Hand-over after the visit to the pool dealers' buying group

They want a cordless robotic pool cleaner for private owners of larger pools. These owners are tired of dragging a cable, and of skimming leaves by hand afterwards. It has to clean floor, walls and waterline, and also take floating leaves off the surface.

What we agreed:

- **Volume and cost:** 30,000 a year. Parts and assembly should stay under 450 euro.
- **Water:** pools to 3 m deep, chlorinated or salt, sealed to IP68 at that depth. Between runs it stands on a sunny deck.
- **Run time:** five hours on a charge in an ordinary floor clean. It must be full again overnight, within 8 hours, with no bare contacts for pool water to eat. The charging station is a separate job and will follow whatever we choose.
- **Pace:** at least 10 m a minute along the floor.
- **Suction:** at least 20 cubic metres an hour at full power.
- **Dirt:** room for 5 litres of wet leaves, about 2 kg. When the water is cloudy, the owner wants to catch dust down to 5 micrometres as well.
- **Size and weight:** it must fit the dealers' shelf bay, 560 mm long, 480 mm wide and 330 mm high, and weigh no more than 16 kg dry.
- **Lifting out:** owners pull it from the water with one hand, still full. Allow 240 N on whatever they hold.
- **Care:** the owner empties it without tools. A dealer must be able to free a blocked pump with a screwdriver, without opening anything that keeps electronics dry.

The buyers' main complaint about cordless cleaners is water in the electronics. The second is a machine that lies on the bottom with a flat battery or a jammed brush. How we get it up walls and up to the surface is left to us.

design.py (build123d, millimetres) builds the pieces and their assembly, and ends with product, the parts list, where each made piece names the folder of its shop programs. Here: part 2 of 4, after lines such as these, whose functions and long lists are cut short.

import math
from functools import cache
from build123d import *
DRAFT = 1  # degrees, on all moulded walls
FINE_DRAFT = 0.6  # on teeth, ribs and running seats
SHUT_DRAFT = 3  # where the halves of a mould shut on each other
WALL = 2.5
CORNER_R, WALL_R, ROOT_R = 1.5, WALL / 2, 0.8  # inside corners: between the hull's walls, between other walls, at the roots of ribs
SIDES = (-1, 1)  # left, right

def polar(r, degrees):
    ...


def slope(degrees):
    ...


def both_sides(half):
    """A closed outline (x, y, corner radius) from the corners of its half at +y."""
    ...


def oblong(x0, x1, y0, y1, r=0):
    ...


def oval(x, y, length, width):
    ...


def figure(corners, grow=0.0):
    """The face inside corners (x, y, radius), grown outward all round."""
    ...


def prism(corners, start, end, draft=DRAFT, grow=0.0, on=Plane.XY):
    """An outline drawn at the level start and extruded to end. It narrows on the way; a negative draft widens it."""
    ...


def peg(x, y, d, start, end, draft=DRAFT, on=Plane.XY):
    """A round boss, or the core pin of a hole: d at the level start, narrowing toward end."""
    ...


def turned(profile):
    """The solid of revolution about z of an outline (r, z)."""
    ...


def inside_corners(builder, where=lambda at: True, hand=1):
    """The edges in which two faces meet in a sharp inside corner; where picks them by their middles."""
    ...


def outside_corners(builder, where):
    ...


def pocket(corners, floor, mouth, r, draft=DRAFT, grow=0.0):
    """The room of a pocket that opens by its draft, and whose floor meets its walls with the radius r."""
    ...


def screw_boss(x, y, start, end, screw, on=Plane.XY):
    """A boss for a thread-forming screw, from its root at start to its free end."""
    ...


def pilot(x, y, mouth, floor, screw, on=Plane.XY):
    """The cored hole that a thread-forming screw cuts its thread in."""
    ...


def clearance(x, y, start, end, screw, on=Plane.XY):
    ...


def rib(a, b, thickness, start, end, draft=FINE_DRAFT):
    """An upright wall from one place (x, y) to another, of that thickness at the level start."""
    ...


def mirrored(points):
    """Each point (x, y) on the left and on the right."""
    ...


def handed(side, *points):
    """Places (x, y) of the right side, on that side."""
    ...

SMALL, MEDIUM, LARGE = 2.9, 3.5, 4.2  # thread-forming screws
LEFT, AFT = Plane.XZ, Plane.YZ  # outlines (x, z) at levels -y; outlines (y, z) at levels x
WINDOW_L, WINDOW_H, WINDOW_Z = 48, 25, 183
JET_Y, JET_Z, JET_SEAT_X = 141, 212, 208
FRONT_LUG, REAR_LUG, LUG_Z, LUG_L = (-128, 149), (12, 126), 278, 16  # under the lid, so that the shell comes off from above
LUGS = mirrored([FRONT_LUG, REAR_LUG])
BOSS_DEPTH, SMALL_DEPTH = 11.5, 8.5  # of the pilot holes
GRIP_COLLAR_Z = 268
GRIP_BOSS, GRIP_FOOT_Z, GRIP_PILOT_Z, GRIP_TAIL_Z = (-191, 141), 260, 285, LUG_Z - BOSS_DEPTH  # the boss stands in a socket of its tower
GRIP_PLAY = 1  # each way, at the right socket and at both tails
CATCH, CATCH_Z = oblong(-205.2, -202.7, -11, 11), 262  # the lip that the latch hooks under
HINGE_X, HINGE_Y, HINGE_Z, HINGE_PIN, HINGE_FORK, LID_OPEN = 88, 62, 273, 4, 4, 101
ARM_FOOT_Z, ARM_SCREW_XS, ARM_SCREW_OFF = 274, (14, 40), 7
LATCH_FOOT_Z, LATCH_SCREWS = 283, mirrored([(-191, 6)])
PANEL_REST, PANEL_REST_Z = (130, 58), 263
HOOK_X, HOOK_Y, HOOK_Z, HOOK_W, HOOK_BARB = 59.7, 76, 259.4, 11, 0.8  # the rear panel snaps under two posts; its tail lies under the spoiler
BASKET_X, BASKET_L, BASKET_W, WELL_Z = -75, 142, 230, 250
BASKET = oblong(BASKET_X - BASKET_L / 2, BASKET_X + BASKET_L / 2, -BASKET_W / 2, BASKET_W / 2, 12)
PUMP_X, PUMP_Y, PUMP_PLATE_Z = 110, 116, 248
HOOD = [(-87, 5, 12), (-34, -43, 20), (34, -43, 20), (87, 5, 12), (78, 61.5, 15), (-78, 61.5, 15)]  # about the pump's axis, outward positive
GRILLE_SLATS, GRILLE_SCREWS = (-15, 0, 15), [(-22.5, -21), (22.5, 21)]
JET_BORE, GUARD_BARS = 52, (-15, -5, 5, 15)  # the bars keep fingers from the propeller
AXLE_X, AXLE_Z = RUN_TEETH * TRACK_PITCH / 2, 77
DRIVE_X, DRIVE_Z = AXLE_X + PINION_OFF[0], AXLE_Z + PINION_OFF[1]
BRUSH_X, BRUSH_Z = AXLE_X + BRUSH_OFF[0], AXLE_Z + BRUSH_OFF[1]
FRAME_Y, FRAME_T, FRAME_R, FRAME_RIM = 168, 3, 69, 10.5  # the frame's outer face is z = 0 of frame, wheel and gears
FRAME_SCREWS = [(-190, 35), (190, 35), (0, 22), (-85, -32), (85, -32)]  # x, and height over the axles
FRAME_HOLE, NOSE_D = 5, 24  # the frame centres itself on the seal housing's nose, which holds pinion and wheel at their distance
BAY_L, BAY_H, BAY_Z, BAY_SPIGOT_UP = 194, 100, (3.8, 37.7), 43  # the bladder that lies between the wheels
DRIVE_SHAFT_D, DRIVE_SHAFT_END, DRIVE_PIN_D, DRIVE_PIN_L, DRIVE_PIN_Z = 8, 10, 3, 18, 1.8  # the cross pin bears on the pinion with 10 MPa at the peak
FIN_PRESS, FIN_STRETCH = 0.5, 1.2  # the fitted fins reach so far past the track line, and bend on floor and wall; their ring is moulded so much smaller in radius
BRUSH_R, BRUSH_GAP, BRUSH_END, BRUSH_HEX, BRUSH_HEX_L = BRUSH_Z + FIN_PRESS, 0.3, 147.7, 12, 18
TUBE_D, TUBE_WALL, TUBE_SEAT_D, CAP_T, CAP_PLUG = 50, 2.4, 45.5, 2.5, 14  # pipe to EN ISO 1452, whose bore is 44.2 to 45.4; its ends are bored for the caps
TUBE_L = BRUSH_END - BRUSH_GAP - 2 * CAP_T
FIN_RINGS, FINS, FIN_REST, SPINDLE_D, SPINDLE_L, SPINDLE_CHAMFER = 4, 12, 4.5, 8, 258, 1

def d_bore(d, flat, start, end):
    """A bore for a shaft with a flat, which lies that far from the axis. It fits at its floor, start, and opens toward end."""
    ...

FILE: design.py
def make_fin_ring():
    """As moulded. It is stretched onto the tube, which grips it and carries its fins out to BRUSH_R all along."""
    length, bore, tip = TUBE_L / FIN_RINGS - 0.1, TUBE_D / 2 - FIN_STRETCH, BRUSH_R - FIN_STRETCH
    root = bore + 3.5
    fin = [(root - 1.4, -1.5, 0), (tip - 0.1, 1.6, 0), (tip - 0.2, 3.2, 0), (root - 1.4, 1.4, 0)]
    with BuildPart() as ring:
        add(peg(0, 0, 2 * root, 0, length, FINE_DRAFT))
        with PolarLocations(0, FINS):
            add(prism(fin, 0, length - 3, FINE_DRAFT))
        add(peg(0, 0, 2 * bore, 0, length, FINE_DRAFT), mode=Mode.SUBTRACT)
    return ring.part


def make_brush_spindle():
    with BuildPart() as spindle:
        Cylinder(SPINDLE_D / 2, SPINDLE_L)
        chamfer(spindle.edges().filter_by(GeomType.CIRCLE), SPINDLE_CHAMFER)
    return spindle.part


# Chassis
FLOOR_Z, RIM_Z, HULL_WALL = 14, 157, 3
HULL_FRONT, HULL_REAR, HULL_HALF = -230, 242, 156
CHIN_X, CHIN_ZS, CHIN_LIP = -241, (130, 149), 5  # the bumper under the nose: its tip, the levels between which it slopes, and the deck's lip on it
HULL, HULL_RIM = (oblong(front, HULL_REAR, -HULL_HALF, HULL_HALF, 26) for front in (HULL_FRONT, CHIN_X))
FLOOR_TOP, DECK_Z = FLOOR_Z + HULL_WALL, RIM_Z + HULL_WALL
TUNNEL_R, SKIRT_Z = 48.5, {-1: 88, 1: 76}  # the brush tunnels, and where they end at the nose and at the tail
INLET_X0, INLET_X1, INLET_HALF, BASKET_FLOOR_Z = -126, -90, 92, 72
INLET = oblong(INLET_X0, INLET_X1, -INLET_HALF, INLET_HALF, 6)
LUG_DECK_SCREW = (-112, 138)
DECK_SCREWS = mirrored([(-161, 138), LUG_DECK_SCREW, (-30, 138), (226, 125)])  # a driver reaches them past the brushes
BOX_SCREWS, BOX_RIM_Z, BOX_LUG_Z = mirrored([(6, 80), (189, 112)]), 137, 132.8  # the lugs belong to the box's flange
DRAIN_X, DRAIN_Y, DRAIN_L, DRAIN_W, DRAIN_PLUGS = -62, 82, 50, 64, (-22, 0, 22)
STRIP_X, STRIP_L, STRIP_PLUGS, PLUG_D = -78, 210, (-96, -48, 0, 48, 96), 4
FLOAT_LS, FLOAT_W, FLOAT_H, FLOAT_XS = (236, 200), 50, 60, (-194, 208)  # the longer one keeps the nose up against the thrusters
FLOAT_Z = RIM_Z - FLOAT_H - 0.2
FILTER_Z0, FILTER_Z1, FILTER_FENCE_Z = 74, 197, 100
FILTER_RESTS = [*[oblong(x - 1, x + 1, *sorted((side * (BASKET_W / 2 - 2), side * (BASKET_W / 2 + 9.5)))) for x in (-128, -22) for side in SIDES],
                *[oblong(*sorted((BASKET_X + end * (BASKET_L / 2 - 2), BASKET_X + end * (BASKET_L / 2 + 9.5))), y - 1, y + 1) for end in SIDES for y in (-100, 100)]]
# The robot displaces 14 L, with every tower, post and tube vented. The weights are cut to leave it 0.4 kg heavy under water
WEIGHT_X, WEIGHT_Y, WEIGHT_Z, WEIGHT_L, WEIGHT_W, WEIGHT_H, WEIGHT_HOLES = 90, 140.5, 31, 100, 16, 12, (-36, 36)
WEIGHT_HOLE_D, WEIGHT_SCREWS = 4.5, mirrored([(WEIGHT_X + x, WEIGHT_Y) for x in WEIGHT_HOLES])
COIL_X, COIL_D, COIL_EAR_Z, DOCK_CONE_D, DOCK_CONE_H = -27, 90, 27, 36, 5  # the charging receiver, far from the cells; the cone centres it on the dock
COIL_SCREWS = mirrored([(COIL_X, COIL_D / 2 + 5)])
TOWER_D, TOWER_WALL, SEAL_BOSS_D, HOSE_D = 14, 2.2, NOSE_D + 0.4, 4


def tower(x, y, foot, top, d=TOWER_D):
    """A hollow screw tower, of that diameter at its closed end: its body and its bore."""
    return peg(x, y, d, top, foot, -DRAFT), peg(x, y, d - 2 * TOWER_WALL, top + math.copysign(WALL, foot - top), foot, -DRAFT)


def tower_vent(x, y, _, top, d=TOWER_D):
    """A notch through the corner of a tower's closed end; the air leaves by it when the robot is put into the water."""
    return prism(oblong(x + d / 2 - TOWER_WALL - 0.8, x + d / 2 + 0.5, y - 0.9, y + 0.9), top - WALL - 1.5, top + 7, -DRAFT)


CHASSIS_TOWERS = [*[(x, y, FLOOR_Z, RIM_Z, 15.5) for x, y in DECK_SCREWS], *[(x, y, FLOOR_Z, BOX_LUG_Z - BOSS_DEPTH, 15) for x, y in BOX_SCREWS]]


def tunnel(end, grow):
    """The room of one brush, or a body that much larger."""
    r, skirt = TUNNEL_R + grow, SKIRT_Z[end] + grow
    at = lambda x, z: Vector(end * (BRUSH_X + x), -200, BRUSH_Z + z)
    lip = math.degrees(math.asin((skirt - BRUSH_Z) / r))
    start, finish = at(*polar(r, 180 - DRAFT)), at(*polar(r, lip))
    sides = Wire.make_polygon([finish, at(70, skirt - BRUSH_Z), at(70, -BRUSH_Z), at(-r - BRUSH_Z * slope(DRAFT), -BRUSH_Z), start], close=False)
    return Solid.extrude(Face(Wire([Edge.make_three_point_arc(start, at(0, r), finish), *sides.edges()])), (0, 400, 0))


def tub(depth):
    levels = zip((HULL, HULL, HULL_RIM, HULL_RIM), (FLOOR_Z + depth, *CHIN_ZS, RIM_Z))
    with BuildPart() as body:
        add(Solid.make_loft([(Plane.XY.offset(z) * figure(outline, -depth - (RIM_Z - z) * slope(DRAFT))).outer_wire() for outline, z in levels], ruled=True))
        fillet(body.faces().sort_by(Axis.Z)[0].edges(), 6 - depth)
        add([tunnel(end, depth) for end in SIDES], mode=Mode.SUBTRACT)
    return body.part


def drive_slot(grow):
    r = SEAL_BOSS_D / 2 + grow
    spread = (RIM_Z + 5 - DRIVE_Z + r) * slope(DRAFT)
    return [(DRIVE_X - r, DRIVE_Z - r, r - 0.5), (DRIVE_X + r, DRIVE_Z - r, r - 0.5), (DRIVE_X + r + spread, RIM_Z + 5, 0), (DRIVE_X - r - spread, RIM_Z + 5, 0)]


def hose_hole(side):
    return clearance(0, AXLE_Z + BAY_SPIGOT_UP, side * (HULL_HALF - 3.8), side * (HULL_HALF + 2), HOSE_D, LEFT)


def make_chassis():
    towers = [tower(*sizes) for sizes in CHASSIS_TOWERS]
    cradles = [prism(oblong(x - 15, x + 15, y - 1.1, y + 1.1), FLOAT_Z, 60, -FINE_DRAFT) for x in FLOAT_XS for y in (-60, 60)]
    fences = [prism(oblong(x - 12, x + 12, y - 1, y + 1), FLOAT_Z + 12, 60, -FINE_DRAFT) for x, y in mirrored([(x, length / 2 + 1.4) for x, length in zip(FLOAT_XS, FLOAT_LS)])]
    fences += [prism(oblong(x - 1, x + 1, -20, 20), FLOAT_Z + 12, 60, -FINE_DRAFT) for x in [at + hand * (FLOAT_W / 2 + 1.4) for at in FLOAT_XS for hand in SIDES]]
    seat = prism(BASKET, FILTER_Z0, FILTER_FENCE_Z + 1, -15, grow=0.7)  # the fine filter slides down into it
    rests = [prism(rest, FILTER_FENCE_Z, FLOOR_Z, -FINE_DRAFT) - seat for rest in FILTER_RESTS]
    cone = peg(COIL_X, 0, DOCK_CONE_D + 2 * HULL_WALL, FLOOR_Z, FLOOR_TOP + DOCK_CONE_H, 30)
    throat = prism(INLET, BASKET_FLOOR_Z - 0.3, FLOOR_Z, -DRAFT, grow=WALL)
    with BuildPart() as chassis:
        add(tub(0))
        with BuildPart(mode=Mode.SUBTRACT) as room:
            add(tub(HULL_WALL))
            fillet(outside_corners(room, lambda at: at.Z < CHIN_ZS[0] - 1), CORNER_R)
            add([throat, cone, *[body for body, _ in towers]], mode=Mode.SUBTRACT)
            fillet(outside_corners(room, lambda at: at.Z < FILTER_FENCE_Z and at.X < HULL_REAR - 30), WALL_R)
            add(fences, mode=Mode.SUBTRACT)
            fillet(outside_corners(room, lambda at: at.Z < FLOAT_Z and abs(at.X) < BRUSH_X + 20), ROOT_R)
            add([*cradles, *rests], mode=Mode.SUBTRACT)
        add(prism(HULL_RIM, RIM_Z, RIM_Z - 0.8, 45, grow=0.6 - HULL_WALL).cut(*[body for body, _ in towers]), mode=Mode.SUBTRACT)  # leads the deck's lip in
        add([*[bore for _, bore in towers], *[tower_vent(*sizes) for sizes in CHASSIS_TOWERS], prism(INLET, BASKET_FLOOR_Z, FLOOR_Z, -DRAFT),
             peg(COIL_X, 0, DOCK_CONE_D, FLOOR_Z, FLOOR_Z + DOCK_CONE_H, 30),
             *[clearance(x, y, RIM_Z, RIM_Z - WALL, MEDIUM) for x, y in DECK_SCREWS]], mode=Mode.SUBTRACT)
        fillet(inside_corners(chassis, lambda at: math.hypot(at.X - COIL_X, at.Y) < DOCK_CONE_D / 2), CORNER_R)
        for places, root, top, screw in ((BOX_SCREWS, BOX_LUG_Z - BOSS_DEPTH, BOX_LUG_Z, MEDIUM), (WEIGHT_SCREWS, FLOOR_TOP, WEIGHT_Z, LARGE), (COIL_SCREWS, FLOOR_TOP, COIL_EAR_Z, SMALL)):
            add([screw_boss(x, y, root, top, screw) - pilot(x, y, top, root, screw) for x, y in places])
        for side in SIDES:  # bosses for the side frame, the slot that the drive drops into, and the hole for a bladder's hose
            face = FRAME_Y - FRAME_T
            add([screw_boss(x, AXLE_Z + z, side * (HULL_HALF - 2.8), side * face, LARGE, LEFT) for x, z in FRAME_SCREWS])
            add([*[pilot(x, AXLE_Z + z, side * face, side * (face - 10.8), LARGE, LEFT) for x, z in FRAME_SCREWS],
                 prism(drive_slot(0.4), side * (HULL_HALF - 6), side * (HULL_HALF + 2), 0, on=LEFT), hose_hole(side)], mode=Mode.SUBTRACT)
        drains = [oblong(DRAIN_X + x, DRAIN_X + x + 8, y - DRAIN_W / 2 + 6, y + DRAIN_W / 2 - 6, 3) for x, y in mirrored([(x, DRAIN_Y) for x in (9, 20, 31)])]
        plugs = [*[(DRAIN_X, side * DRAIN_Y + y) for side in SIDES for y in DRAIN_PLUGS], *[(STRIP_X, y) for y in STRIP_PLUGS]]
        add([*[prism(drain, FLOOR_Z, FLOOR_TOP, 0) for drain in drains], *[peg(x, y, PLUG_D + 0.1, FLOOR_Z, FLOOR_TOP, 0) for x, y in plugs]], mode=Mode.SUBTRACT)
    return chassis.part


def pull_plug(wall):
    """A barbed stem that is pulled through a wall of that thickness."""
    r = PLUG_D / 2
    return turned([(0, 0), (r, 0), (r, wall + 0.05), (r + 0.5, wall + 0.05), (r + 0.5, wall + 0.5), (1, wall + 3.5), (0, wall + 3.5)])


def flap(length, width, plugs, wall):
    """A rubber flap that hangs on a row of plugs along its front edge."""
    with BuildPart() as part:
        add(prism(oblong(-5, length - 5, -width / 2, width / 2, 4), 0, -1.5, 0))
        with Locations([(0, y) for y in plugs]):
            add(pull_plug(wall))
    return part.part


def make_drain_flap():
    return flap(DRAIN_L, DRAIN_W, DRAIN_PLUGS, HULL_WALL)


def make_suction_strip():
    with BuildPart() as strip:
        with BuildSketch(Plane.XZ):
            Polygon((-5, 0), (-5, -2), (3.4, -2), (4.4, 2 - FLOOR_Z), (5.6, 2 - FLOOR_Z), (6, 0), align=None)
        extrude(amount=STRIP_L / 2, both=True)
        with Locations([(0, y) for y in STRIP_PLUGS]):
            add(pull_plug(HULL_WALL))
    return strip.part


def make_trim_weight():
    with BuildPart() as weight:
        with BuildSketch():
            Rectangle(WEIGHT_L, WEIGHT_W)
            with Locations([(x, 0) for x in WEIGHT_HOLES]):
                Circle(WEIGHT_HOLE_D / 2, mode=Mode.SUBTRACT)
        extrude(amount=WEIGHT_H)
    return weight.part


def foam_block(length):
    with BuildPart() as block:
        add(prism(oblong(-FLOAT_W / 2, FLOAT_W / 2, -length / 2, length / 2, 6), 0, FLOAT_H, 1.5))
        fillet(block.faces().sort_by(Axis.Z)[-1].edges(), 3)
    return block.part


def make_nose_float():
    return foam_block(FLOAT_LS[0])


def make_float():
    return foam_block(FLOAT_LS[1])


# Deck
DECK = both_sides([(CHIN_X, HULL_HALF, 26), (-199, HULL_HALF, 1), (-199, 175.5, 3), (-12, 178.5, 60), (42, 190.5, 80), (213, 190.5, 40), (245.5, 143, 50)])
WELL_GAP, MOUTH_HALF, MOUTH_Z0, MOUTH_Z1 = 6, 98, 200, 246
GLAND_XS, GLAND_YS = (38, 63, 88, 113), (-37.5, -12.5, 12.5, 37.5)
CABLE_WELL, COIL_LEAD_Y = oblong(27, 126, -50, 50, 8), 25
PUMP_BORE, PUMP_MOTOR_D, PUMP_MOTOR_L, PUMP_PCD = 72, 40, 52, 28
PUMP_SCREWS = [polar(PUMP_PCD / 2, a) for a in (90, 210, 330)]  # about the pump's axis, outward positive
DUCT_LEGS = [(-48, -12), (48, -12)]
JET_FOOT_X, JET_FOOT_OFF, JET_FOOT_Z = 197, 34, 172
JET_FEET = mirrored([(JET_FOOT_X, JET_Y - JET_FOOT_OFF), (JET_FOOT_X, JET_Y + JET_FOOT_OFF)])
TANK_X, TANK_Y, TANK_D, TANK_L, TANK_NECK = 187, -17, 84, 158, 30
TANK_Z, STRAP_SPAN, STRAP_W = DECK_Z + TANK_D / 2 + 2, 101, 18
STRAP_SCREWS = [(TANK_X + end * STRAP_SPAN / 2, TANK_Y) for end in SIDES]
BLADDER_X, BLADDER_Y, BLADDER_Z, BLADDER_SIZE, TAB_X, TAB_OUT = -58, 145.5, 174.5, (118, 36, 92), 37, 4.5
BLADDER_SCREWS = mirrored([(BLADDER_X + end * TAB_X, BLADDER_Y + BLADDER_SIZE[1] / 2 + TAB_OUT) for end in SIDES])
HOSE_X, HOSE_Y = -140, 137.5  # where the hoses go down to the bladders in the track bays
INTAKE_SCREW, INTAKE_Z, INTAKE_REACH = (17.5, GLAND_YS[1]), 270, 16.5  # the air intake, as high as the lid allows
GRIP_WEB, GRIP_WEB_TOP = [(GRIP_BOSS[0], 147.3), (FRONT_LUG[0], 154)], 255
FASCIA_X, FASCIA_SCREWS = -201, mirrored([(-192, 124)])
HINGE_POST_Z, HOOK_POST_Z = 224, HOOK_Z + 0.1 + WALL
DECK_POSTS = [*[(x, y, LUG_Z) for x, y in LUGS], *[(x, y, TANK_Z) for x, y in STRAP_SCREWS], (*INTAKE_SCREW, INTAKE_Z)]  # towers with a boss on top
DECK_TOWERS = [*[(x, y, RIM_Z, z - BOSS_DEPTH) for x, y, z in DECK_POSTS], *[(x, y, RIM_Z, PANEL_REST_Z) for x, y in mirrored([PANEL_REST])],
               *[(x, y, RIM_Z, GRIP_FOOT_Z, 16) for x, y in mirrored([GRIP_BOSS])]]
SQUARE_POSTS = [*[(oblong(HINGE_X - 4.5, HINGE_X + 10, y - 7, y + 7, 1), HINGE_POST_Z) for y in (-HINGE_Y, HINGE_Y)],
                *[(oblong(HOOK_X - 9.5, HOOK_X + 2.6, y - 8.6, y + 8.6, 1), HOOK_POST_Z) for y in (-HOOK_Y, HOOK_Y)]]


def about_pump(side, points):
    """Places that are given about a pump's axis, for the pump on that side."""
    return [(PUMP_X + side * x, side * (PUMP_Y + y)) for x, y in points]


def grip_webs(side):
    """They lead the pull on the grip from its tower to the next, and on to a screw in the chassis."""
    return rib(*handed(side, *GRIP_WEB), 2, GRIP_WEB_TOP, RIM_Z + 1, -FINE_DRAFT), rib(*handed(side, FRONT_LUG, LUG_DECK_SCREW), 2.4, DECK_Z + 10, RIM_Z + 1, -FINE_DRAFT)


def grip_socket(side, d, start, end, draft):
    """Round on the left; on the right a slot, since grip and deck shrink differently between them."""
    (x, y), r = handed(side, GRIP_BOSS)[0], d / 2
    return prism(oblong(x - r, x + r, y - r - GRIP_PLAY, y + r + GRIP_PLAY, r - 0.1), start, end, draft) if side > 0 else peg(x, y, d, start, end, draft)


def port_notch():
    """The notch in the well's front wall that the port's gasket fills."""
    return prism(oblong(BASKET_X - BASKET_L, BASKET_X - BASKET_L / 2 - WELL_GAP - WALL, -MOUTH_HALF, MOUTH_HALF), MOUTH_Z0 - WALL - 0.2, WELL_Z + 1, -SHUT_DRAFT, grow=WALL + 0.2)


def hook_windows():
    """They open the hooks' posts under their caps."""
    low, top = HOOK_Z - 7, HOOK_POST_Z + 1
    profile = [(HOOK_X + 0.45, low, 0), (HOOK_X + 9, low, 0), (HOOK_X + 9, top, 0), (HOOK_X - 0.13, top, 0), (HOOK_X - 0.1, HOOK_POST_Z - WALL, 0)]
    return [prism(profile, y - 12, y + 12, 0, on=LEFT) for y in (-HOOK_Y, HOOK_Y)]


def deck_bores():
    """The room inside the basket's well, the towers and the square posts."""
    return [prism(BASKET, WELL_Z, RIM_Z, -FINE_DRAFT, grow=WELL_GAP), *[tower(*sizes)[1] for sizes in DECK_TOWERS],
            *[prism(post, top - WALL, RIM_Z, -DRAFT, grow=-TOWER_WALL) for post, top in SQUARE_POSTS]]

def make_deck():
    legs = [at for side in SIDES for at in about_pump(side, DUCT_LEGS)]
    tall_webs, low_webs = zip(*map(grip_webs, SIDES))
    with BuildPart() as deck:
        lip = prism(HULL_RIM, RIM_Z, RIM_Z - 6, 3, grow=-HULL_WALL - 0.3) - prism(HULL_RIM, RIM_Z, RIM_Z - 6, -DRAFT, grow=-HULL_WALL - 2.5)
        add([prism(DECK, RIM_Z, DECK_Z), lip])
        fillet(inside_corners(deck), ROOT_R)
        add([prism(oblong(-150, 160, -200, 200), RIM_Z - 7, RIM_Z), peg(*STRAP_SCREWS[1], 24, RIM_Z - 7, RIM_Z)], mode=Mode.SUBTRACT)  # the lip finds the chassis' rim at nose and tail
        add([prism(BASKET, WELL_Z, RIM_Z + 1, -FINE_DRAFT, grow=WELL_GAP + HULL_WALL), prism(CABLE_WELL, RIM_Z, BOX_RIM_Z + HULL_WALL + 0.2, grow=WALL),
             *[tower(*sizes)[0] for sizes in DECK_TOWERS], *[prism(post, top, RIM_Z + 1, -DRAFT) for post, top in SQUARE_POSTS], *tall_webs])
        fillet(inside_corners(deck, lambda at: at.X < TANK_X and at.Z < GRIP_WEB_TOP - 1 and (at.Z > RIM_Z + 1 or abs(at.Y) < PUMP_Y)), WALL_R)
        add(prism(oblong(CHIN_X, FASCIA_X + 0.1, -200, 200), DECK_Z, DECK_Z + 2, 0), mode=Mode.SUBTRACT)  # the fascia stands here
        add([prism(oblong(CHIN_X + 0.5, CHIN_X + 3.5, 6 - NOSE_HALF, NOSE_HALF - 6, 1.2), DECK_Z, DECK_Z + CHIN_LIP, 5), *low_webs,
             *[grip_socket(side, 13, GRIP_FOOT_Z, GRIP_TAIL_Z - 0.3, DRAFT) - grip_socket(side, 2 * MEDIUM + 0.5, GRIP_FOOT_Z, GRIP_TAIL_Z, -FINE_DRAFT) for side in SIDES]])
        add([*deck_bores(), prism(CABLE_WELL, DECK_Z, BOX_RIM_Z), *[tower_vent(*sizes) for sizes in DECK_TOWERS],
             *[peg(HINGE_X + 3, y, 2, HINGE_POST_Z, HINGE_POST_Z - WALL, 0) for y in (-HINGE_Y, HINGE_Y)],
             prism(oblong(GLAND_XS[0] - 20, GLAND_XS[0], COIL_LEAD_Y - 2.4, COIL_LEAD_Y + 2.4), BOX_RIM_Z + 11, BOX_RIM_Z, -DRAFT), port_notch(), *hook_windows()], mode=Mode.SUBTRACT)
        for side in SIDES:
            forks = [side * HINGE_Y + hand * HINGE_FORK for hand in SIDES]
            add([prism(oblong(HINGE_X - 4.3, HINGE_X + 9.5, y - 1.55, y + 1.55), HINGE_POST_Z, HINGE_Z + HINGE_PIN / 2, FINE_DRAFT) for y in forks])
            add(prism(oblong(HINGE_X - 2.1, HINGE_X + 2.1, HINGE_Z - 2.1, HINGE_Z + 6, 2), -side * (HINGE_Y - 8), -side * (HINGE_Y + 8), 0, on=LEFT), mode=Mode.SUBTRACT)
            add(prism(oblong(DRIVE_X - SEAL_BOSS_D / 2 - 0.9, DRIVE_X + SEAL_BOSS_D / 2 + 0.9, side * HULL_HALF - side * 3, side * HULL_HALF), RIM_Z, DRIVE_Z + SEAL_BOSS_D / 2 + 0.3))  # shuts the drive slot
            with Locations(Pos(PUMP_X, side * PUMP_Y) * Rot(Z=90 - 90 * side)):  # the pump's inlet and the spider under its motor
                add(peg(0, 0, PUMP_BORE - 1, RIM_Z, DECK_Z, 0) - peg(0, 0, PUMP_MOTOR_D, RIM_Z, DECK_Z, 0), mode=Mode.SUBTRACT)
                with PolarLocations(0, 3, start_angle=30):
                    add(prism(oblong(PUMP_MOTOR_D / 2 - 2, PUMP_BORE / 2 + 1, -2, 2), DECK_Z, RIM_Z - 5))
        cradle = [*[prism(oblong(TANK_X - 30, TANK_X + 30, TANK_Y + y - 1.3, TANK_Y + y + 1.3), DECK_Z, DECK_Z + 13) for y in (-30, 45)],
                  *[prism(oblong(TANK_X - 1.3, TANK_X + 1.3, *sorted((TANK_Y + end * (TANK_L / 2 - 20), TANK_Y + end * (TANK_L / 2 + 3)))), DECK_Z, DECK_Z + 22, FINE_DRAFT) for end in SIDES]]
        add([part - tank_place() * tank_body(-0.05) for part in cradle])
        add([*[screw_boss(x, y, z - BOSS_DEPTH, z, MEDIUM) for x, y, z in DECK_POSTS], *[screw_boss(x, y, DECK_Z, DECK_Z + 11, MEDIUM) for x, y in DECK_SCREWS],
             *[screw_boss(x, y, DECK_Z, JET_FOOT_Z, MEDIUM) for x, y in JET_FEET], *[screw_boss(x, y, DECK_Z, BLADDER_Z, SMALL) for x, y in BLADDER_SCREWS],
             *[screw_boss(x, y, RIM_Z, RIM_Z - 11, MEDIUM) for x, y in [*legs, *FASCIA_SCREWS]]])
        add([*[pilot(x, y, z, z - BOSS_DEPTH, MEDIUM) for x, y, z in DECK_POSTS], *[pilot(x, y, RIM_Z, RIM_Z + BOSS_DEPTH, MEDIUM) for x, y in DECK_SCREWS],
             *[pilot(x, y, JET_FOOT_Z, JET_FOOT_Z - BOSS_DEPTH, MEDIUM) for x, y in JET_FEET], *[pilot(x, y, BLADDER_Z, DECK_Z, SMALL) for x, y in BLADDER_SCREWS],
             *[pilot(x, y, DECK_Z, DECK_Z - BOSS_DEPTH, MEDIUM) for x, y in [*legs, *FASCIA_SCREWS]],
             *[grip_socket(side, MEDIUM + 0.4, GRIP_FOOT_Z, GRIP_FOOT_Z - WALL, 0) for side in SIDES],
             *[clearance(x, y, RIM_Z, DECK_Z, HOSE_D) for x, y in mirrored([(HOSE_X, HOSE_Y)])],
             *[clearance(x, y, RIM_Z, DECK_Z, 3) for side in SIDES for x, y in about_pump(side, PUMP_SCREWS)]], mode=Mode.SUBTRACT)
    return deck.part


# Fascia and skimmer door
NOSE_X, NOSE_HALF, NOSE_TOP = -232, 137, 196.5
NOSE_WINDOWS, NOSE_WINDOW_Z = (-70, 70), 178.5
FUNNEL_END, FUNNEL_DRAFT = -155.8, 2
PORT_GASKET_T, PORT_SQUEEZE, PORT_LIP = 4, 1.2, 2.5  # it seals the funnel to the basket's collar
PORT = oblong(-MOUTH_HALF - WALL, MOUTH_HALF + WALL, MOUTH_Z0 - WALL, WELL_Z, 1)
PORT_GASKET = [(y + math.copysign((z - MOUTH_Z0 + WALL) * slope(SHUT_DRAFT), y), z, r) for y, z, r in PORT]  # it fills the well's notch
PORT_BORE = oblong(PORT_LIP - MOUTH_HALF, MOUTH_HALF - PORT_LIP, MOUTH_Z0 + PORT_LIP, MOUTH_Z1 - PORT_LIP, 2)
DOOR_X, DOOR_Z, DOOR_OPEN, DOOR_PIN, DOOR_MOTOR_Y = -170, 204, 80, 4, 104
DOOR_GROWN = (FUNNEL_END - DOOR_X) * slope(FUNNEL_DRAFT) - 0.3  # the door fills the funnel to 0.3
DOOR_T, DOOR_HALF, DOOR_STOPS = 2.5, MOUTH_HALF, (-70, 0, 70)  # suction presses the shut door on its stops
DOOR_MOTOR_FOOT_X, DOOR_MOTOR_SCREWS = -191, [(111, DOOR_Z + 16), (111, DOOR_Z + 28)]


def open_slot(x, y, toward, screw):
    """A screw's slot in a foot, open toward that side in x so that the mould needs no slide."""
    r = screw / 2 + 0.2
    return oblong(*sorted((x - toward * r, x + toward * 20)), y - r, y + r, r - 0.1)


def door_pin_holes(side):
    return peg(DOOR_X, DOOR_Z, DOOR_PIN + 0.2, -side * (MOUTH_HALF - 2), -side * 230, 0, LEFT)


def make_fascia():
    front = FASCIA_X - WALL
    half = [(13, LATCH_END_Z - 1.5, 1), (13, GRIP_COLLAR_Z - 0.5, 1), (164.5, GRIP_COLLAR_Z - 0.5, 10), (168.5, 225, 0), (171, DECK_Z, 0), (171, DECK_Z - 3, 0)]
    panel = [*half, *[(-y, z, r) for y, z, r in reversed(half)]]
    nose = oblong(-NOSE_HALF, NOSE_HALF, DECK_Z + 0.2, NOSE_TOP, 9)
    throat = oblong(-MOUTH_HALF, MOUTH_HALF, MOUTH_Z0, MOUTH_Z1, 1.5)
    with BuildPart() as fascia:
        add(prism(nose, front, NOSE_X, 2, on=AFT))
        fillet(fascia.faces().sort_by(Axis.X)[0].edges(), 3.5)
        add([prism(panel, FASCIA_X, front, 0, on=AFT), prism(throat, FUNNEL_END, FASCIA_X, -FUNNEL_DRAFT, grow=WALL, on=AFT)])
        add(prism(nose, FASCIA_X, NOSE_X + WALL, 2, grow=-WALL, on=AFT), mode=Mode.SUBTRACT)
        fillet(inside_corners(fascia), WALL_R)
        split(bisect_by=Plane.XY.offset(DECK_Z))
        add(prism(throat, FUNNEL_END, front, -FUNNEL_DRAFT, on=AFT) - prism(PORT, FUNNEL_END, FUNNEL_END - 2, 0, on=AFT), mode=Mode.SUBTRACT)
        fillet(inside_corners(fascia, lambda at: at.X > DOOR_X), WALL_R)
        add([prism(PORT_BORE, FUNNEL_END, FUNNEL_END - 3, 0, on=AFT),
             *[prism(oval(y, NOSE_WINDOW_Z, WINDOW_L, WINDOW_H), NOSE_X - 1, NOSE_X + 4, 0, grow=0.08, on=AFT) for y in NOSE_WINDOWS],
             *map(door_pin_holes, SIDES)], mode=Mode.SUBTRACT)
        add([prism(oblong(y - 1, y + 1, MOUTH_Z1 - PORT_LIP + 0.4, MOUTH_Z1 + 1.5), DOOR_X + DOOR_T / 2 + 0.1, FUNNEL_END - 1, -DRAFT, on=AFT) for y in DOOR_STOPS])
        add([screw_boss(y, z, FASCIA_X, DOOR_MOTOR_FOOT_X, SMALL, AFT) for y, z in DOOR_MOTOR_SCREWS])
        add([pilot(y, z, DOOR_MOTOR_FOOT_X, FASCIA_X, SMALL, AFT) for y, z in DOOR_MOTOR_SCREWS], mode=Mode.SUBTRACT)
        for x, y in FASCIA_SCREWS:
            add(prism(oblong(y - 6, y + 6, DECK_Z, DECK_Z + WALL + 0.1), FASCIA_X, x + 5, 0.5, on=AFT) - prism(open_slot(x, y, 1, MEDIUM), DECK_Z - 1, DECK_Z + 4, 0))
    return fascia.part


def make_port_gasket():
    """As cut, and drawn as it stands on the funnel's end; z points to the rear."""
    with BuildPart() as gasket:
        with BuildSketch():
            add(figure(PORT_GASKET))
            add(figure(PORT_BORE), mode=Mode.SUBTRACT)
        extrude(amount=PORT_GASKET_T)
    return gasket.part


def door_sockets(side):
    """The sockets in the door's hubs: on the left for the pin, on the right for the motor's shaft."""
    end = DOOR_HALF
    return d_bore(DOOR_PIN + 0.05, 1.53, end - 11, 130) if side > 0 else peg(0, 0, DOOR_PIN - 0.04, 11 - end, -130, 0)


def make_skimmer_door():
    """Drawn about its hinge z; x points up along the blade, y to the rear."""
    end, height = DOOR_HALF, MOUTH_Z1 - DOOR_Z + DOOR_GROWN
    with BuildPart() as door:
        add(prism(oblong(MOUTH_Z0 - DOOR_Z - DOOR_GROWN, height, -end, end, 1.5), -DOOR_T / 2, DOOR_T / 2, 0, on=Plane.XZ))
        add([peg(0, 0, 7.8, side * end, side * (end - 13), 0) for side in SIDES])
        add([prism(oblong(x - 0.8, x + 0.8, 14 - end, end - 14), -DOOR_T / 2, -5, on=Plane.XZ) for x in (4, height - 6)])
        add([door_sockets(side) for side in SIDES], mode=Mode.SUBTRACT)
    return door.part


# Lid hinge and latch
ARM_T, ARM_R, ARM_W, ARM_START, ARM_SPOKE = 4.4, 41.5, 9, 185.5, 275.5
LATCH_OPEN = 7
LATCH_X, LATCH_T, LATCH_HALF, LATCH_HOOK, LATCH_CATCH_Z, LATCH_END_Z = -201.6, 1.5, 11, 2.7, CATCH_Z - 0.8, 254


def make_hinge_arm():
    """Drawn about its pin z, which lies along -y in the robot; y points up."""
    foot_y, foot_x = ARM_FOOT_Z - HINGE_Z, [x - HINGE_X for x in ARM_SCREW_XS]
    with BuildPart() as arm:
        with BuildSketch(Plane.XY.offset(-ARM_T / 2)):
            with BuildLine():
                neck = CenterArc((0, 0), ARM_R, ARM_START, ARM_SPOKE - ARM_START)
            SlotArc(neck, ARM_W)
            with Locations(polar(ARM_R / 2, ARM_SPOKE)):
                SlotCenterToCenter(ARM_R, ARM_W - 0.2, rotation=ARM_SPOKE)
            Circle(ARM_W / 2)
            with Locations((foot_x[0] - 5, foot_y)):
                Rectangle(-ARM_R - foot_x[0] + 5, ARM_W, align=(Align.MIN, Align.MAX))
            Circle(HINGE_PIN / 2 - 0.015, mode=Mode.SUBTRACT)
        extrude(amount=ARM_T)
        add(prism(oblong(foot_x[0] - 5, foot_x[1] + 5, foot_y - WALL - 0.04, foot_y + 0.04), -ARM_T / 2, -ARM_SCREW_OFF - 4.5, 0.5))
        add([prism([(x, z, r) for z, x, r in open_slot(-ARM_SCREW_OFF, at, -1, SMALL)], -6, 6, 0, on=Plane.XZ) for at in foot_x], mode=Mode.SUBTRACT)
    return arm.part


def make_latch():
    x, back, catch = LATCH_X, LATCH_X + LATCH_T, LATCH_CATCH_Z
    profile = [(x + 0.16, LATCH_FOOT_Z, 2), (LATCH_SCREWS[0][0] + 5, LATCH_FOOT_Z, 0), (LATCH_SCREWS[0][0] + 5, LATCH_FOOT_Z - WALL, 0), (back + 0.25, LATCH_FOOT_Z - WALL, 1),
               (back, LATCH_END_Z, 0), (x + 0.3, LATCH_END_Z, 0), (x + 0.2, catch - 5, 0), (x - LATCH_HOOK, catch - 0.6, 0), (x - LATCH_HOOK, catch, 0), (x, catch, 0)]
    with BuildPart() as latch:
        add(prism(profile, -LATCH_HALF, LATCH_HALF, 0, on=LEFT))
        add(Solid.make_loft([(Plane.XY.offset(z) * figure(oblong(x - 9, x + 30, -LATCH_HALF, LATCH_HALF), -0.01 - abs(z - catch) * slope(DRAFT))).outer_wire()
                             for z in (LATCH_END_Z - 1, catch, LATCH_FOOT_Z + 1)], ruled=True), mode=Mode.INTERSECT)
        add([clearance(x, y, LATCH_FOOT_Z, LATCH_FOOT_Z - 3, SMALL) for x, y in LATCH_SCREWS], mode=Mode.SUBTRACT)
    return latch.part


# Basket and fine filter
BASKET_WALL, FILTER_GAP, COLLAR_Z, FLAP_LEDGE = 2.2, 1.2, 86, 9
FLARE_Z, FLARE_OUT, FILTER_TAB_Z, FINGER_D = 189.5, 5.4, 228, 20  # the filter's mouth leads the basket in; two tabs lift the filter
MESH_ROWS, MESH_BAR = ((82, 131), (135, 184)), 5
INLET_FLAP_L, INLET_FLAP_PLUGS = 40, (-32, 0, 32)
HANDLE_D, HANDLE_Z, HANDLE_HOLE_D, HANDLE_HOLE_L = 12, 238, 2.8, 13
HANDLE_L = BASKET_W - 2 * BASKET_WALL - 2 * (WELL_Z - HANDLE_Z + HANDLE_D / 2) * slope(DRAFT)


def basket_body(grow, low, high):
    """A length of the basket's taper, grown outward."""
    return prism(BASKET, high, low, grow=grow - (WELL_Z - high) * slope(DRAFT))


def mesh_windows(way):
    """The windows in the wall of basket or filter frame that faces that way (degrees from +x), about the basket's middle."""
    along, across = (BASKET_L, BASKET_W) if way % 180 == 0 else (BASKET_W, BASKET_L)
    span, count = across - 30, round(across / 55)
    step = (span + MESH_BAR) / count
    return [Pos(BASKET_X, 0) * Rot(Z=way) * prism(oblong(k * step - span / 2, (k + 1) * step - span / 2 - MESH_BAR, *row, 3), along / 2 - 8, along / 2 + 20, 0, on=AFT)
            for k in range(count) for row in MESH_ROWS]


def handle_hole(side):
    return clearance(BASKET_X, HANDLE_Z, -side * (BASKET_W / 2 - 5), -side * (BASKET_W / 2 + 20), MEDIUM, LEFT)


def gussets():
    """They stand under the basket's flange and centre it in the well; the port's gasket presses it back on them."""
    for way in (0, 90, 270):
        along, across = (BASKET_L, BASKET_W) if way % 180 == 0 else (BASKET_W, BASKET_L)
        wall, reach = along / 2 - 1, along / 2 + WELL_GAP - 0.15
        for y in (13.5 - across / 2, across / 2 - 13.5):
            yield Pos(BASKET_X, 0) * Rot(Z=way) * prism([(wall, WELL_Z + 1, 0), (wall, WELL_Z - 15, 0), (reach, WELL_Z - 2.5, 0), (reach, WELL_Z + 1, 0)], y - 0.8, y + 0.8, 0, on=LEFT)


def make_basket():
    front, face, sill = BASKET_X - BASKET_L / 2, FUNNEL_END + PORT_GASKET_T - PORT_SQUEEZE, MOUTH_Z0 - WALL
    lead_in = prism([(face - 1, sill + 2.5, 0), (face + 2.5, sill - 1, 0), (face - 1, sill - 1, 0)], -BASKET_W, BASKET_W, 0, on=LEFT)
    opening = oblong(INLET_X0 + FLAP_LEDGE, INLET_X1 - 0.5, 0.5 - INLET_HALF, INLET_HALF - 0.5, 5)
    with BuildPart() as basket:
        add(basket_body(0, BASKET_FLOOR_Z, WELL_Z))
        chamfer(basket.faces().sort_by(Axis.Z)[0].edges(), 2)
        collar = prism([(y, z + (z == WELL_Z), r) for y, z, r in PORT], front + 2, face, FINE_DRAFT, on=AFT) - lead_in
        add([prism(BASKET, WELL_Z, WELL_Z + WALL, 0, grow=WELL_GAP + WALL), collar, *gussets()])
        add([basket_body(-BASKET_WALL, BASKET_FLOOR_Z + BASKET_WALL, WELL_Z + WALL) - prism(INLET, BASKET_FLOOR_Z, COLLAR_Z, grow=BASKET_WALL + 0.3),
             prism(INLET, BASKET_FLOOR_Z, COLLAR_Z - BASKET_WALL), prism(opening, COLLAR_Z - 3, COLLAR_Z, 0),
             prism(oblong(-MOUTH_HALF + 0.5, MOUTH_HALF - 0.5, MOUTH_Z0 + 1.5, MOUTH_Z1 + 1, 3), front + 6, front - 20, -FINE_DRAFT, on=AFT), *map(handle_hole, SIDES),
             *[peg(INLET_X0 + FLAP_LEDGE / 2, side * INLET_HALF / 2 + y, PLUG_D + 0.1, COLLAR_Z - 3, COLLAR_Z, 0) for side in SIDES for y in INLET_FLAP_PLUGS]], mode=Mode.SUBTRACT)
        add([window for way in (0, 90, 180, 270) for window in mesh_windows(way)], mode=Mode.SUBTRACT)
    return basket.part


def finger_hole(side):
    return peg(BASKET_X, FILTER_TAB_Z - 5 - FINGER_D / 2, FINGER_D, -side * (BASKET_W / 2 + 1.5), -side * (BASKET_W / 2 + 40), 0, LEFT)


def make_filter_frame():
    def flare(low, high, rim=()):
        grown = ((FLARE_Z, low - (WELL_Z - FLARE_Z) * slope(DRAFT)), *rim, (FILTER_Z1, high))
        return Solid.make_loft([(Plane.XY.offset(z) * figure(BASKET, grow)).outer_wire() for z, grow in grown], ruled=True)

    def tab(side, low):
        inner, outer = BASKET_W / 2 + FLARE_OUT - 2.3, BASKET_W / 2 + FLARE_OUT - 0.4
        bevel = [(side * y, z, 0) for y, z in ((inner - 1, FILTER_TAB_Z - 4), (outer, FILTER_TAB_Z + 1), (inner - 1, FILTER_TAB_Z + 1))]
        return prism(oblong(BASKET_X - 17, BASKET_X + 17, *sorted((side * inner, side * outer))), FILTER_TAB_Z, low, -FINE_DRAFT) - prism(bevel, -200, 200, 0, on=AFT)

    with BuildPart() as frame:
        add([basket_body(FILTER_GAP + BASKET_WALL, FILTER_Z0, FLARE_Z), flare(FILTER_GAP + BASKET_WALL, FLARE_OUT, [(FILTER_Z1 - 1.8, FLARE_OUT - 0.03)])])
        add([basket_body(FILTER_GAP, FILTER_Z0 + WALL, FLARE_Z), basket_body(0.3, FILTER_Z0, FLARE_Z - 20),
             flare(FILTER_GAP, FLARE_OUT - 0.9).cut(*[tab(side, FLARE_Z) for side in SIDES])], mode=Mode.SUBTRACT)
        add([tab(side, FILTER_Z1) for side in SIDES])
        add([*[window for way in (0, 90, 180, 270) for window in mesh_windows(way)], *map(finger_hole, SIDES)], mode=Mode.SUBTRACT)
    return frame.part


def filter_sleeve(outer, thickness):
    low, high = MESH_ROWS[0][0] - 4, MESH_ROWS[1][1] + 5
    with BuildPart() as sleeve:
        add(basket_body(outer, low, high))
        add(basket_body(outer - thickness, low, high), mode=Mode.SUBTRACT)
    return sleeve.part


def make_basket_mesh():
    return filter_sleeve(-BASKET_WALL, 0.3)


def make_filter_fleece():
    return filter_sleeve(FILTER_GAP, FILTER_GAP - 0.2)


def make_inlet_flap():
    return flap(INLET_FLAP_L + 3, INLET_HALF - 0.4, INLET_FLAP_PLUGS, BASKET_WALL)


def make_basket_handle():
    with BuildPart() as handle:
        Cylinder(HANDLE_D / 2, HANDLE_L)
        add([peg(0, 0, HANDLE_HOLE_D, end * HANDLE_L / 2, end * (HANDLE_L / 2 - HANDLE_HOLE_L), 0) for end in SIDES], mode=Mode.SUBTRACT)
    return handle.part


# Pumps and thrusters
ROTOR_SHAFT_D, ROTOR_FLAT, ROTOR_SHAFT_L = 5, 2, 17
IMPELLER_Z = DECK_Z + PUMP_MOTOR_L + 5
WAIST_D, WAIST_Z = PUMP_BORE - 0.6, 12  # the pump duct at its narrowest, over the deck
JET_MOTOR_D, JET_MOTOR_L, JET_MOTOR_PCD, JET_SPIDER_Z, JET_SPIDER_T, JET_TUBE_L = 28, 32, 19, -24, 2, 30
IMPELLER = dict(d=PUMP_BORE - 1.2, hub=26, blades=4, height=15, chord=38, rise=5)  # the blades' low pitch lets the motor come up to speed
PROPELLER = dict(d=JET_BORE - 1.4, hub=16, blades=3, height=13, chord=30, rise=9.8)
IMPELLER_T, PROPELLER_T, BLADE_EDGE = (3, 2.4), (2.8, 1.8), 1  # thickness of the blades at root and tip, and of the impeller's edges


def blade_sections(d, hub, height, chord, rise):
    """Root and tip of a blade that lies along x: radius, half its width round the hub, and the levels of its edges."""
    return [(r, width / 2, (height - rise) / 2, (height + rise) / 2) for r, width in ((hub / 2 - 2.4, hub * 0.42), (d / 2 + 1, chord))]


def flat_blade(r, w, low, high, t):
    """A section that works both ways."""
    return Wire.make_polygon([(r, -w, high - t / 2), (r, -w, high + t / 2), (r, w, low + t / 2), (r, w, low - t / 2)])


def arched_blade(r, w, low, high, t):
    """A section with thin edges, flat toward the outlet and arched toward the inlet."""
    edge = BLADE_EDGE / 2
    corners = [(r, -w, high - edge), (r, -w, high + edge), (r, w, low + edge), (r, w, low - edge)]
    return Wire([*Wire.make_polygon(corners, close=False).edges(), Edge.make_three_point_arc(corners[-1], (r, 0, (low + high) / 2 + edge - t), corners[0])])


def under_blades(d, hub, blades, height, chord, rise):
    """The room under each blade, up to the middle of its edges."""
    lean = slope(SHUT_DRAFT + 1)
    room = Solid.make_loft([Wire.make_polygon([(r, -w - (high + 1) * lean, -1), (r, -w, high), (r, w, low), (r, w + (low + 1) * lean, -1)])
                            for r, w, low, high in blade_sections(d, hub, height, chord, rise)], ruled=True)
    return [room.rotate(Axis.Z, k * 360 / blades) for k in range(blades)]


def screw_wheel(section, thicknesses, d, hub, blades, height, chord, rise):
    """An axial impeller: a cored hub with twisted blades, on a shaft with a flat."""
    seat = ROTOR_SHAFT_L - 5
    sections = [section(*place, t) for place, t in zip(blade_sections(d, hub, height, chord, rise), thicknesses)]
    with BuildPart() as wheel:
        add(peg(0, 0, hub, 0, max(height, seat + WALL)))
        add([room & peg(0, 0, hub + 0.1, 0, height, -DRAFT) for room in under_blades(d, hub, blades, height, chord, rise)])  # here the hub's draft runs the other way
        with PolarLocations(0, blades):
            add(Solid.make_loft(sections, ruled=True) & peg(0, 0, d, -1, height + 1, 0))
        add([peg(0, 0, hub - 4, 0, seat) - peg(0, 0, ROTOR_SHAFT_D + 3.4, 0, seat, -FINE_DRAFT),
             d_bore(ROTOR_SHAFT_D + 0.05, ROTOR_FLAT + 0.03, seat, 0), clearance(0, 0, seat, height + 5, 3)], mode=Mode.SUBTRACT)
    return wheel.part


def make_impeller():
    return screw_wheel(arched_blade, IMPELLER_T, **IMPELLER)


def make_propeller():
    return screw_wheel(flat_blade, PROPELLER_T, **PROPELLER)


def make_pump_duct():
    """Drawn about the pump's axis, standing on the deck; y points outward."""
    top = PUMP_PLATE_Z - DECK_Z
    legs = [tower(x, y, top, 0, 13) for x, y in DUCT_LEGS]
    with BuildPart() as duct:
        add([prism(HOOD, top, top - WALL, 0), peg(0, 0, PUMP_BORE + 1 + 2 * WALL, top - WALL, 0, FINE_DRAFT), *[body for body, _ in legs]])
        fillet(inside_corners(duct), WALL_R)
        add(prism(HOOD, top, top + 2.5, 5, grow=-2.2) - prism(HOOD, top, top + 2.5, -5, grow=-4.2))
        add([*[peg(0, 0, WAIST_D, WAIST_Z, end, -FINE_DRAFT) for end in (0, top + 3)], *[bore for _, bore in legs], *[clearance(x, y, 0, WALL, MEDIUM) for x, y in DUCT_LEGS],
             prism([(-3, -1, 0), (3, -1, 0), (2.6, 10.5, 2), (-2.6, 10.5, 2)], PUMP_BORE / 2 - 4, PUMP_BORE / 2 + 6, 0, on=Plane.XZ)], mode=Mode.SUBTRACT)  # the last for the motor's lead
    return duct.part


def make_thruster_duct():
    """Drawn about the jet's axis z, from the grille's seat; y points up."""
    floor, foot_z = JET_FOOT_Z - JET_Z, JET_FOOT_X - JET_SEAT_X
    with BuildPart() as duct:
        add([prism([(-39, floor, 0), (39, floor, 0), (39, 33, 22), (-39, 33, 22)], 0, -WALL, 0), peg(0, 0, JET_BORE + 6, -WALL, -JET_TUBE_L),
             *[screw_boss(x, y, -WALL, -11, SMALL) for x, y in GRILLE_SCREWS]])
        fillet(inside_corners(duct, lambda at: at.Z > -10), WALL_R)
        add([peg(0, 0, JET_BORE, JET_SPIDER_Z, 0, -FINE_DRAFT), peg(0, 0, JET_BORE, JET_SPIDER_Z, -JET_TUBE_L, -6),
             *[pilot(x, y, 0, -SMALL_DEPTH, SMALL) for x, y in GRILLE_SCREWS]], mode=Mode.SUBTRACT)
        add(peg(0, 0, JET_MOTOR_D, JET_SPIDER_Z, JET_SPIDER_Z + JET_SPIDER_T))
        with PolarLocations(0, 3, start_angle=90):
            add(prism(oblong(JET_MOTOR_D / 2 - 1, JET_BORE / 2 + 1, -1.3, 1.3), JET_SPIDER_Z, JET_SPIDER_Z + 4.5))
        add([peg(0, 0, 8.1, JET_SPIDER_Z, JET_SPIDER_Z + JET_SPIDER_T, 0), *[clearance(side * JET_MOTOR_PCD / 2, 0, JET_SPIDER_Z, JET_SPIDER_Z + JET_SPIDER_T, 3) for side in SIDES]], mode=Mode.SUBTRACT)
        for x in (-JET_FOOT_OFF, JET_FOOT_OFF):
            slot = [(a, z, r) for z, a, r in open_slot(foot_z, x, -1, MEDIUM)]
            add(prism(oblong(x - 5, x + 5, floor, floor + WALL + 0.1), -WALL, foot_z - 5, 0.5) - prism(slot, -floor + 1, -floor - 4, 0, on=Plane.XZ))
    return duct.part


# Dry box
BOX_X0, BOX_X1, BOX_HALF, BOX_FLOOR_Z, BOX_STEP_X, BOX_SLOPE = 19, 167, 130, FLOOR_TOP + 0.5, 138, 28
BOX_R = CORNER_R + HULL_WALL
BOX = oblong(BOX_X0, BOX_X1, -BOX_HALF, BOX_HALF, BOX_R)
BOX_INSIDE_Z, BOX_TOP_Z = BOX_FLOOR_Z + HULL_WALL, BOX_RIM_Z + HULL_WALL
BOX_FLANGE, BOX_FLANGE_T, GROOVE_W, GROOVE_DEPTH, GROOVE_OFF, COVER_RIB = 12, BOX_RIM_Z - BOX_LUG_Z, 3.4, 2.2, 1.2, 13
COVER_LIP, COVER_LIP_IN = 4, HULL_WALL + 1.3
COVER_SCREWS = mirrored([*[(x, y) for x in (BOX_X0 - 7.5, BOX_X1 + 7.5) for y in (42, 120)], *[(x, BOX_HALF + 7.5) for x in (45, 97)]])
MOTOR_D, MOTOR_L, MOTOR_PCD, MOTOR_Y, MOTOR_PILOT = 42, 90, 35, 138, 2.3
HOUSING_R, HOUSING_T, HOUSING_EAR_R, HOUSING_EAR_ANGLE = 27, 4, 32.5, 50
SEAT_D, SEAT_W, SEAT_START, SEAT_LEAD, SEAT_PRESS = 22, 7, 2.5, 0.5, 0.04  # bearing 608, pressed against a shoulder
SEAL_D, SEAL_START = 18, SEAT_START + SEAT_W + SEAT_LEAD  # two shaft seals 8 x 18 x 7 beyond it
SEAT_END, NOSE_END = SEAL_START + 2 * SEAT_W, FRAME_Y - 0.5 - MOTOR_Y
ORING_BORE, ORING_CORD = 44, 2
BATTERY_X, BATTERY_Z, CELL_D = 75, 22, 18.6  # 18650 cells in their sleeves
BATTERY_L, BATTERY_HALF, BATTERY_H, BATTERY_PLAY = 96, 70, 56, 0.6  # over the holders and the protection board
HOLDER_YS, STOP_Z = (3 - BATTERY_HALF, 0, BATTERY_HALF - 3), 60  # the stops bear on the cells' holders
PAD_L, PAD_W, PAD_R, PAD_T = 120, 70, 5, 5
TRAY_Z, TRAY_X0, TRAY_X1, TRAY_HALF = 81.5, 25, 112, 123
TRAY_LEGS = mirrored([(42, 80), (96, 80)])
TRAY_LEG_Z, BOARD_Z, BOARD_T = BOX_INSIDE_Z + 10, 91, 1.6
AIR_Y, AIR_PUMP_X, AIR_PUMP_D, VALVE_X, VALVE_D, NOZZLE_OFF, NOZZLE_L = 108, 49, 27, 89, 20, 5, 11
BOARD_X, BOARD_L, MAIN_BOARD_W, DRIVER_BOARD_W, DRIVER_Y, BOARD_HOLE_IN = 68.5, 84, 100, 46, 76, 4.5
GLAND_HOLE = 12.2  # holes for M12 x 1.5 fittings


def board_holes(width):
    return [(a * (BOARD_L / 2 - BOARD_HOLE_IN), b * (width / 2 - BOARD_HOLE_IN)) for a in SIDES for b in SIDES]


BOARD_SCREWS = [(BOARD_X + x, middle + y) for middle, width in ((0, MAIN_BOARD_W), (-DRIVER_Y, DRIVER_BOARD_W), (DRIVER_Y, DRIVER_BOARD_W)) for x, y in board_holes(width)]
HOUSING_EARS = [(DRIVE_X + x, DRIVE_Z + z) for x, z in (polar(HOUSING_EAR_R, HOUSING_EAR_ANGLE), polar(-HOUSING_EAR_R, HOUSING_EAR_ANGLE))]


def box_body(depth):
    """The box without its fittings; its tail steps up over the rear brush."""
    way = Vector(BRUSH_X - DRIVE_X, BRUSH_Z - DRIVE_Z).normalized()
    height = lambda x: DRIVE_Z + (BOX_SLOPE - depth - way.X * (x - DRIVE_X)) / way.Y
    step = BOX_STEP_X - depth
    corner = [(step - 1, 10, 0), (step, height(step), 0), (180, height(180), 0), (180, 10, 0)]
    with BuildPart() as body:
        add(prism(oblong(BOX_X0, BOX_X1, -BOX_HALF, BOX_HALF), BOX_RIM_Z, BOX_FLOOR_Z + depth, grow=-depth))
        add(prism(corner, -200, 200, 0, on=LEFT), mode=Mode.SUBTRACT)
        fillet(inside_corners(body), CORNER_R + depth)
        fillet(outside_corners(body, lambda at: at.Z < BOX_RIM_Z - 1), BOX_R - depth)
    return body.part


def drive_port(side):
    return peg(DRIVE_X, DRIVE_Z, MOTOR_D + 0.4, -side * (BOX_HALF - 6), -side * (MOTOR_Y + 2), -FINE_DRAFT, LEFT)


def ring_band(outline, middle, width, start, end, draft=0.0):
    """A band of that width along an outline, with its middle grown outward."""
    return prism(outline, start, end, draft, middle + width / 2) - prism(outline, start, end, -draft, middle - width / 2)


def battery_stops():
    """Ribs that stand between the pack and the box's walls, and gussets at its ends; 60 g on the pack stress them with 45 MPa."""
    reach, end = BATTERY_L / 2 + BATTERY_PLAY + 0.4, BATTERY_HALF + BATTERY_PLAY + 0.4
    ribs = [prism(oblong(x0, x1, y - 0.9, y + 0.9), STOP_Z, BOX_INSIDE_Z - 0.5, -FINE_DRAFT)
            for y in HOLDER_YS for x0, x1 in ((BOX_X0 + 3, BATTERY_X - reach), (BATTERY_X + reach, BOX_STEP_X - 2))]
    for side in SIDES:
        gusset = prism([(side * y, z, 0) for y, z in ((end - 2, STOP_Z), (end + 4, STOP_Z), (end + 23, BOX_FLOOR_Z + 1), (end - 2, BOX_FLOOR_Z + 1))], BOX_X0, BOX_X1, 0, on=AFT)
        ribs += [prism(oblong(x - 0.9, x + 0.9, *sorted((side * end, side * BOX_HALF))), STOP_Z, BOX_FLOOR_Z, -FINE_DRAFT) & gusset for x in (BATTERY_X - 17, BATTERY_X - 3, BATTERY_X + 11)]
    return ribs


def cup(d):
    """A ring on the floor that an air pump or valve of that diameter stands in; its root is rounded outside."""
    with BuildPart() as ring:
        add([peg(0, 0, d + 6.4, -1, 0, 0), peg(0, 0, d + 4.2, 0, 8)])
        fillet(inside_corners(ring), ROOT_R)
        add(peg(0, 0, d + 0.2, 0, 8, -DRAFT), mode=Mode.SUBTRACT)
    return ring.part

def make_dry_box():
    ears = [oblong(*sorted((x + math.copysign(5.5, x - BATTERY_X), min(max(x, BOX_X0), BOX_X1))), y - 11, y + 11, 4) for x, y in BOX_SCREWS]
    with BuildPart() as box:
        add([box_body(0), prism(BOX, BOX_RIM_Z, BOX_LUG_Z, grow=BOX_FLANGE)])
        fillet(inside_corners(box), CORNER_R)
        add([*[prism(ear, BOX_RIM_Z, BOX_LUG_Z) for ear in ears], *[screw_boss(x, y, BOX_LUG_Z, BOX_RIM_Z - 13.5, MEDIUM) for x, y in COVER_SCREWS]])
        for side in SIDES:
            root, face = -side * (BOX_HALF - 2), -side * MOTOR_Y
            add(peg(DRIVE_X, DRIVE_Z, 2 * HOUSING_R - 3, root, face, FINE_DRAFT, LEFT))
            fillet(inside_corners(box, lambda at: abs(math.hypot(at.X - DRIVE_X, at.Z - DRIVE_Z) - HOUSING_R + 1.5) < 0.5), ROOT_R)
            add([screw_boss(x, z, root, face, MEDIUM, LEFT) for x, z in HOUSING_EARS])
            add([drive_port(side), *[pilot(x, z, face, face + side * 9.6, MEDIUM, LEFT) for x, z in HOUSING_EARS]], mode=Mode.SUBTRACT)
        add([box_body(HULL_WALL), ring_band(BOX, GROOVE_OFF, GROOVE_W, BOX_RIM_Z, BOX_RIM_Z - GROOVE_DEPTH),
             *[pilot(x, y, BOX_RIM_Z, BOX_RIM_Z - 11, MEDIUM) for x, y in COVER_SCREWS], *[clearance(x, y, BOX_RIM_Z, BOX_LUG_Z, MEDIUM) for x, y in BOX_SCREWS]], mode=Mode.SUBTRACT)
        add(battery_stops())
        fillet(inside_corners(box, lambda at: at.Z < STOP_Z - 1 and at.X > BATTERY_X - BATTERY_L / 2), ROOT_R)
        add([prism(oblong(BATTERY_X - 46, BATTERY_X + 46, y - 1.5, y + 1.5), BOX_INSIDE_Z, BATTERY_Z) for y in HOLDER_YS])
        for x, d in ((AIR_PUMP_X, AIR_PUMP_D), (VALVE_X, VALVE_D)):
            with Locations([(x, y, BOX_INSIDE_Z) for y in (-AIR_Y, AIR_Y)]):
                add(cup(d))
        add([screw_boss(x, y, BOX_INSIDE_Z, TRAY_LEG_Z, SMALL) - pilot(x, y, TRAY_LEG_Z, BOX_INSIDE_Z, SMALL) for x, y in TRAY_LEGS])
    return box.part


def make_box_cover():
    x0, x1, half = BOX_X0 + COVER_LIP_IN, BOX_X1 - COVER_LIP_IN, BOX_HALF - COVER_LIP_IN
    inner = oblong(x0 + 1, x1 - 1, 1 - half, half - 1, CORNER_R + 0.5)
    with BuildPart() as cover:
        with BuildSketch(Plane.XY.offset(BOX_RIM_Z)):
            add(figure(BOX, BOX_FLANGE))
            with Locations(BOX_SCREWS):
                Circle(4.5, mode=Mode.SUBTRACT)
        extrude(amount=HULL_WALL)
        add([*[prism(oblong(x0, x1, y - 1.3, y + 1.3), BOX_RIM_Z, BOX_RIM_Z - COVER_RIB) for _, y in mirrored([(0, 56), (0, 92)])],
             *[prism(oblong(x - 1.3, x + 1.3, -half, half), BOX_RIM_Z, BOX_RIM_Z - COVER_RIB + 0.5) for x in (128, 148)]])  # they bear 3 m of water
        fillet(inside_corners(cover, lambda at: x0 + 0.5 < at.X < x1 - 0.5 and abs(at.Y) < half - 0.5 and at.Z > BOX_RIM_Z - COVER_RIB + 1), ROOT_R)
        with BuildPart():  # the lip finds the box
            add(prism(BOX, BOX_RIM_Z, BOX_RIM_Z - COVER_LIP, 4, grow=1 - COVER_LIP_IN))
            add(pocket(inner, BOX_RIM_Z, BOX_RIM_Z - COVER_LIP, CORNER_R, 4), mode=Mode.SUBTRACT)
        add([*[peg(x, y, GLAND_HOLE, BOX_RIM_Z, BOX_TOP_Z, 0) for x in GLAND_XS for y in GLAND_YS],
             *[clearance(x, y, BOX_RIM_Z, BOX_TOP_Z, MEDIUM) for x, y in COVER_SCREWS]], mode=Mode.SUBTRACT)
    return cover.part


def make_box_gasket():
    with BuildPart() as gasket:  # as moulded; the cover squeezes it by a fifth
        add(ring_band(BOX, GROOVE_OFF, 2.2, 0, GROOVE_DEPTH + 0.6))
        chamfer([edge for face in gasket.faces().filter_by(Axis.Z) for edge in face.edges()], 0.5)
    return gasket.part


def make_seal_housing():
    with BuildPart() as housing:
        with BuildSketch():
            Circle(HOUSING_R)
            SlotCenterToCenter(2 * HOUSING_EAR_R, 9)
        extrude(amount=HOUSING_T)
        add([peg(0, 0, SEAT_D + 5.4, HOUSING_T, SEAL_START + 2, FINE_DRAFT), peg(0, 0, NOSE_D - 0.03, NOSE_END, HOUSING_T, -FINE_DRAFT)])
        chamfer(housing.faces().sort_by(Axis.Z)[-1].edges(), 0.5)
        fillet(inside_corners(housing), ROOT_R)
        shoulder, seat = SEAT_START + SEAT_W, SEAT_D - SEAT_PRESS
        add([turned([(0, 0), (seat / 2 + SEAT_LEAD, 0), (seat / 2, SEAT_LEAD), (seat / 2, shoulder), (SEAL_D / 2 + SEAT_LEAD, shoulder), (SEAL_D / 2, SEAL_START), (SEAL_D / 2, SEAT_END), (0, SEAT_END)]),
             peg(0, 0, DRIVE_SHAFT_D + 3, SEAT_END, NOSE_END, 0), peg(0, 0, NOSE_D - 5, NOSE_END, SEAT_END + WALL),
             peg(0, 0, ORING_BORE + 5.4, 0, 0.75 * ORING_CORD, 0) - peg(0, 0, ORING_BORE, 0, ORING_CORD, 0),
             *[clearance(*polar(MOTOR_PCD / 2, a), 0, HOUSING_T, 2.8) for a in (45, 135, 225, 315)],
             *[clearance(end * HOUSING_EAR_R, 0, 0, HOUSING_T, MEDIUM) for end in SIDES]], mode=Mode.SUBTRACT)
    return housing.part
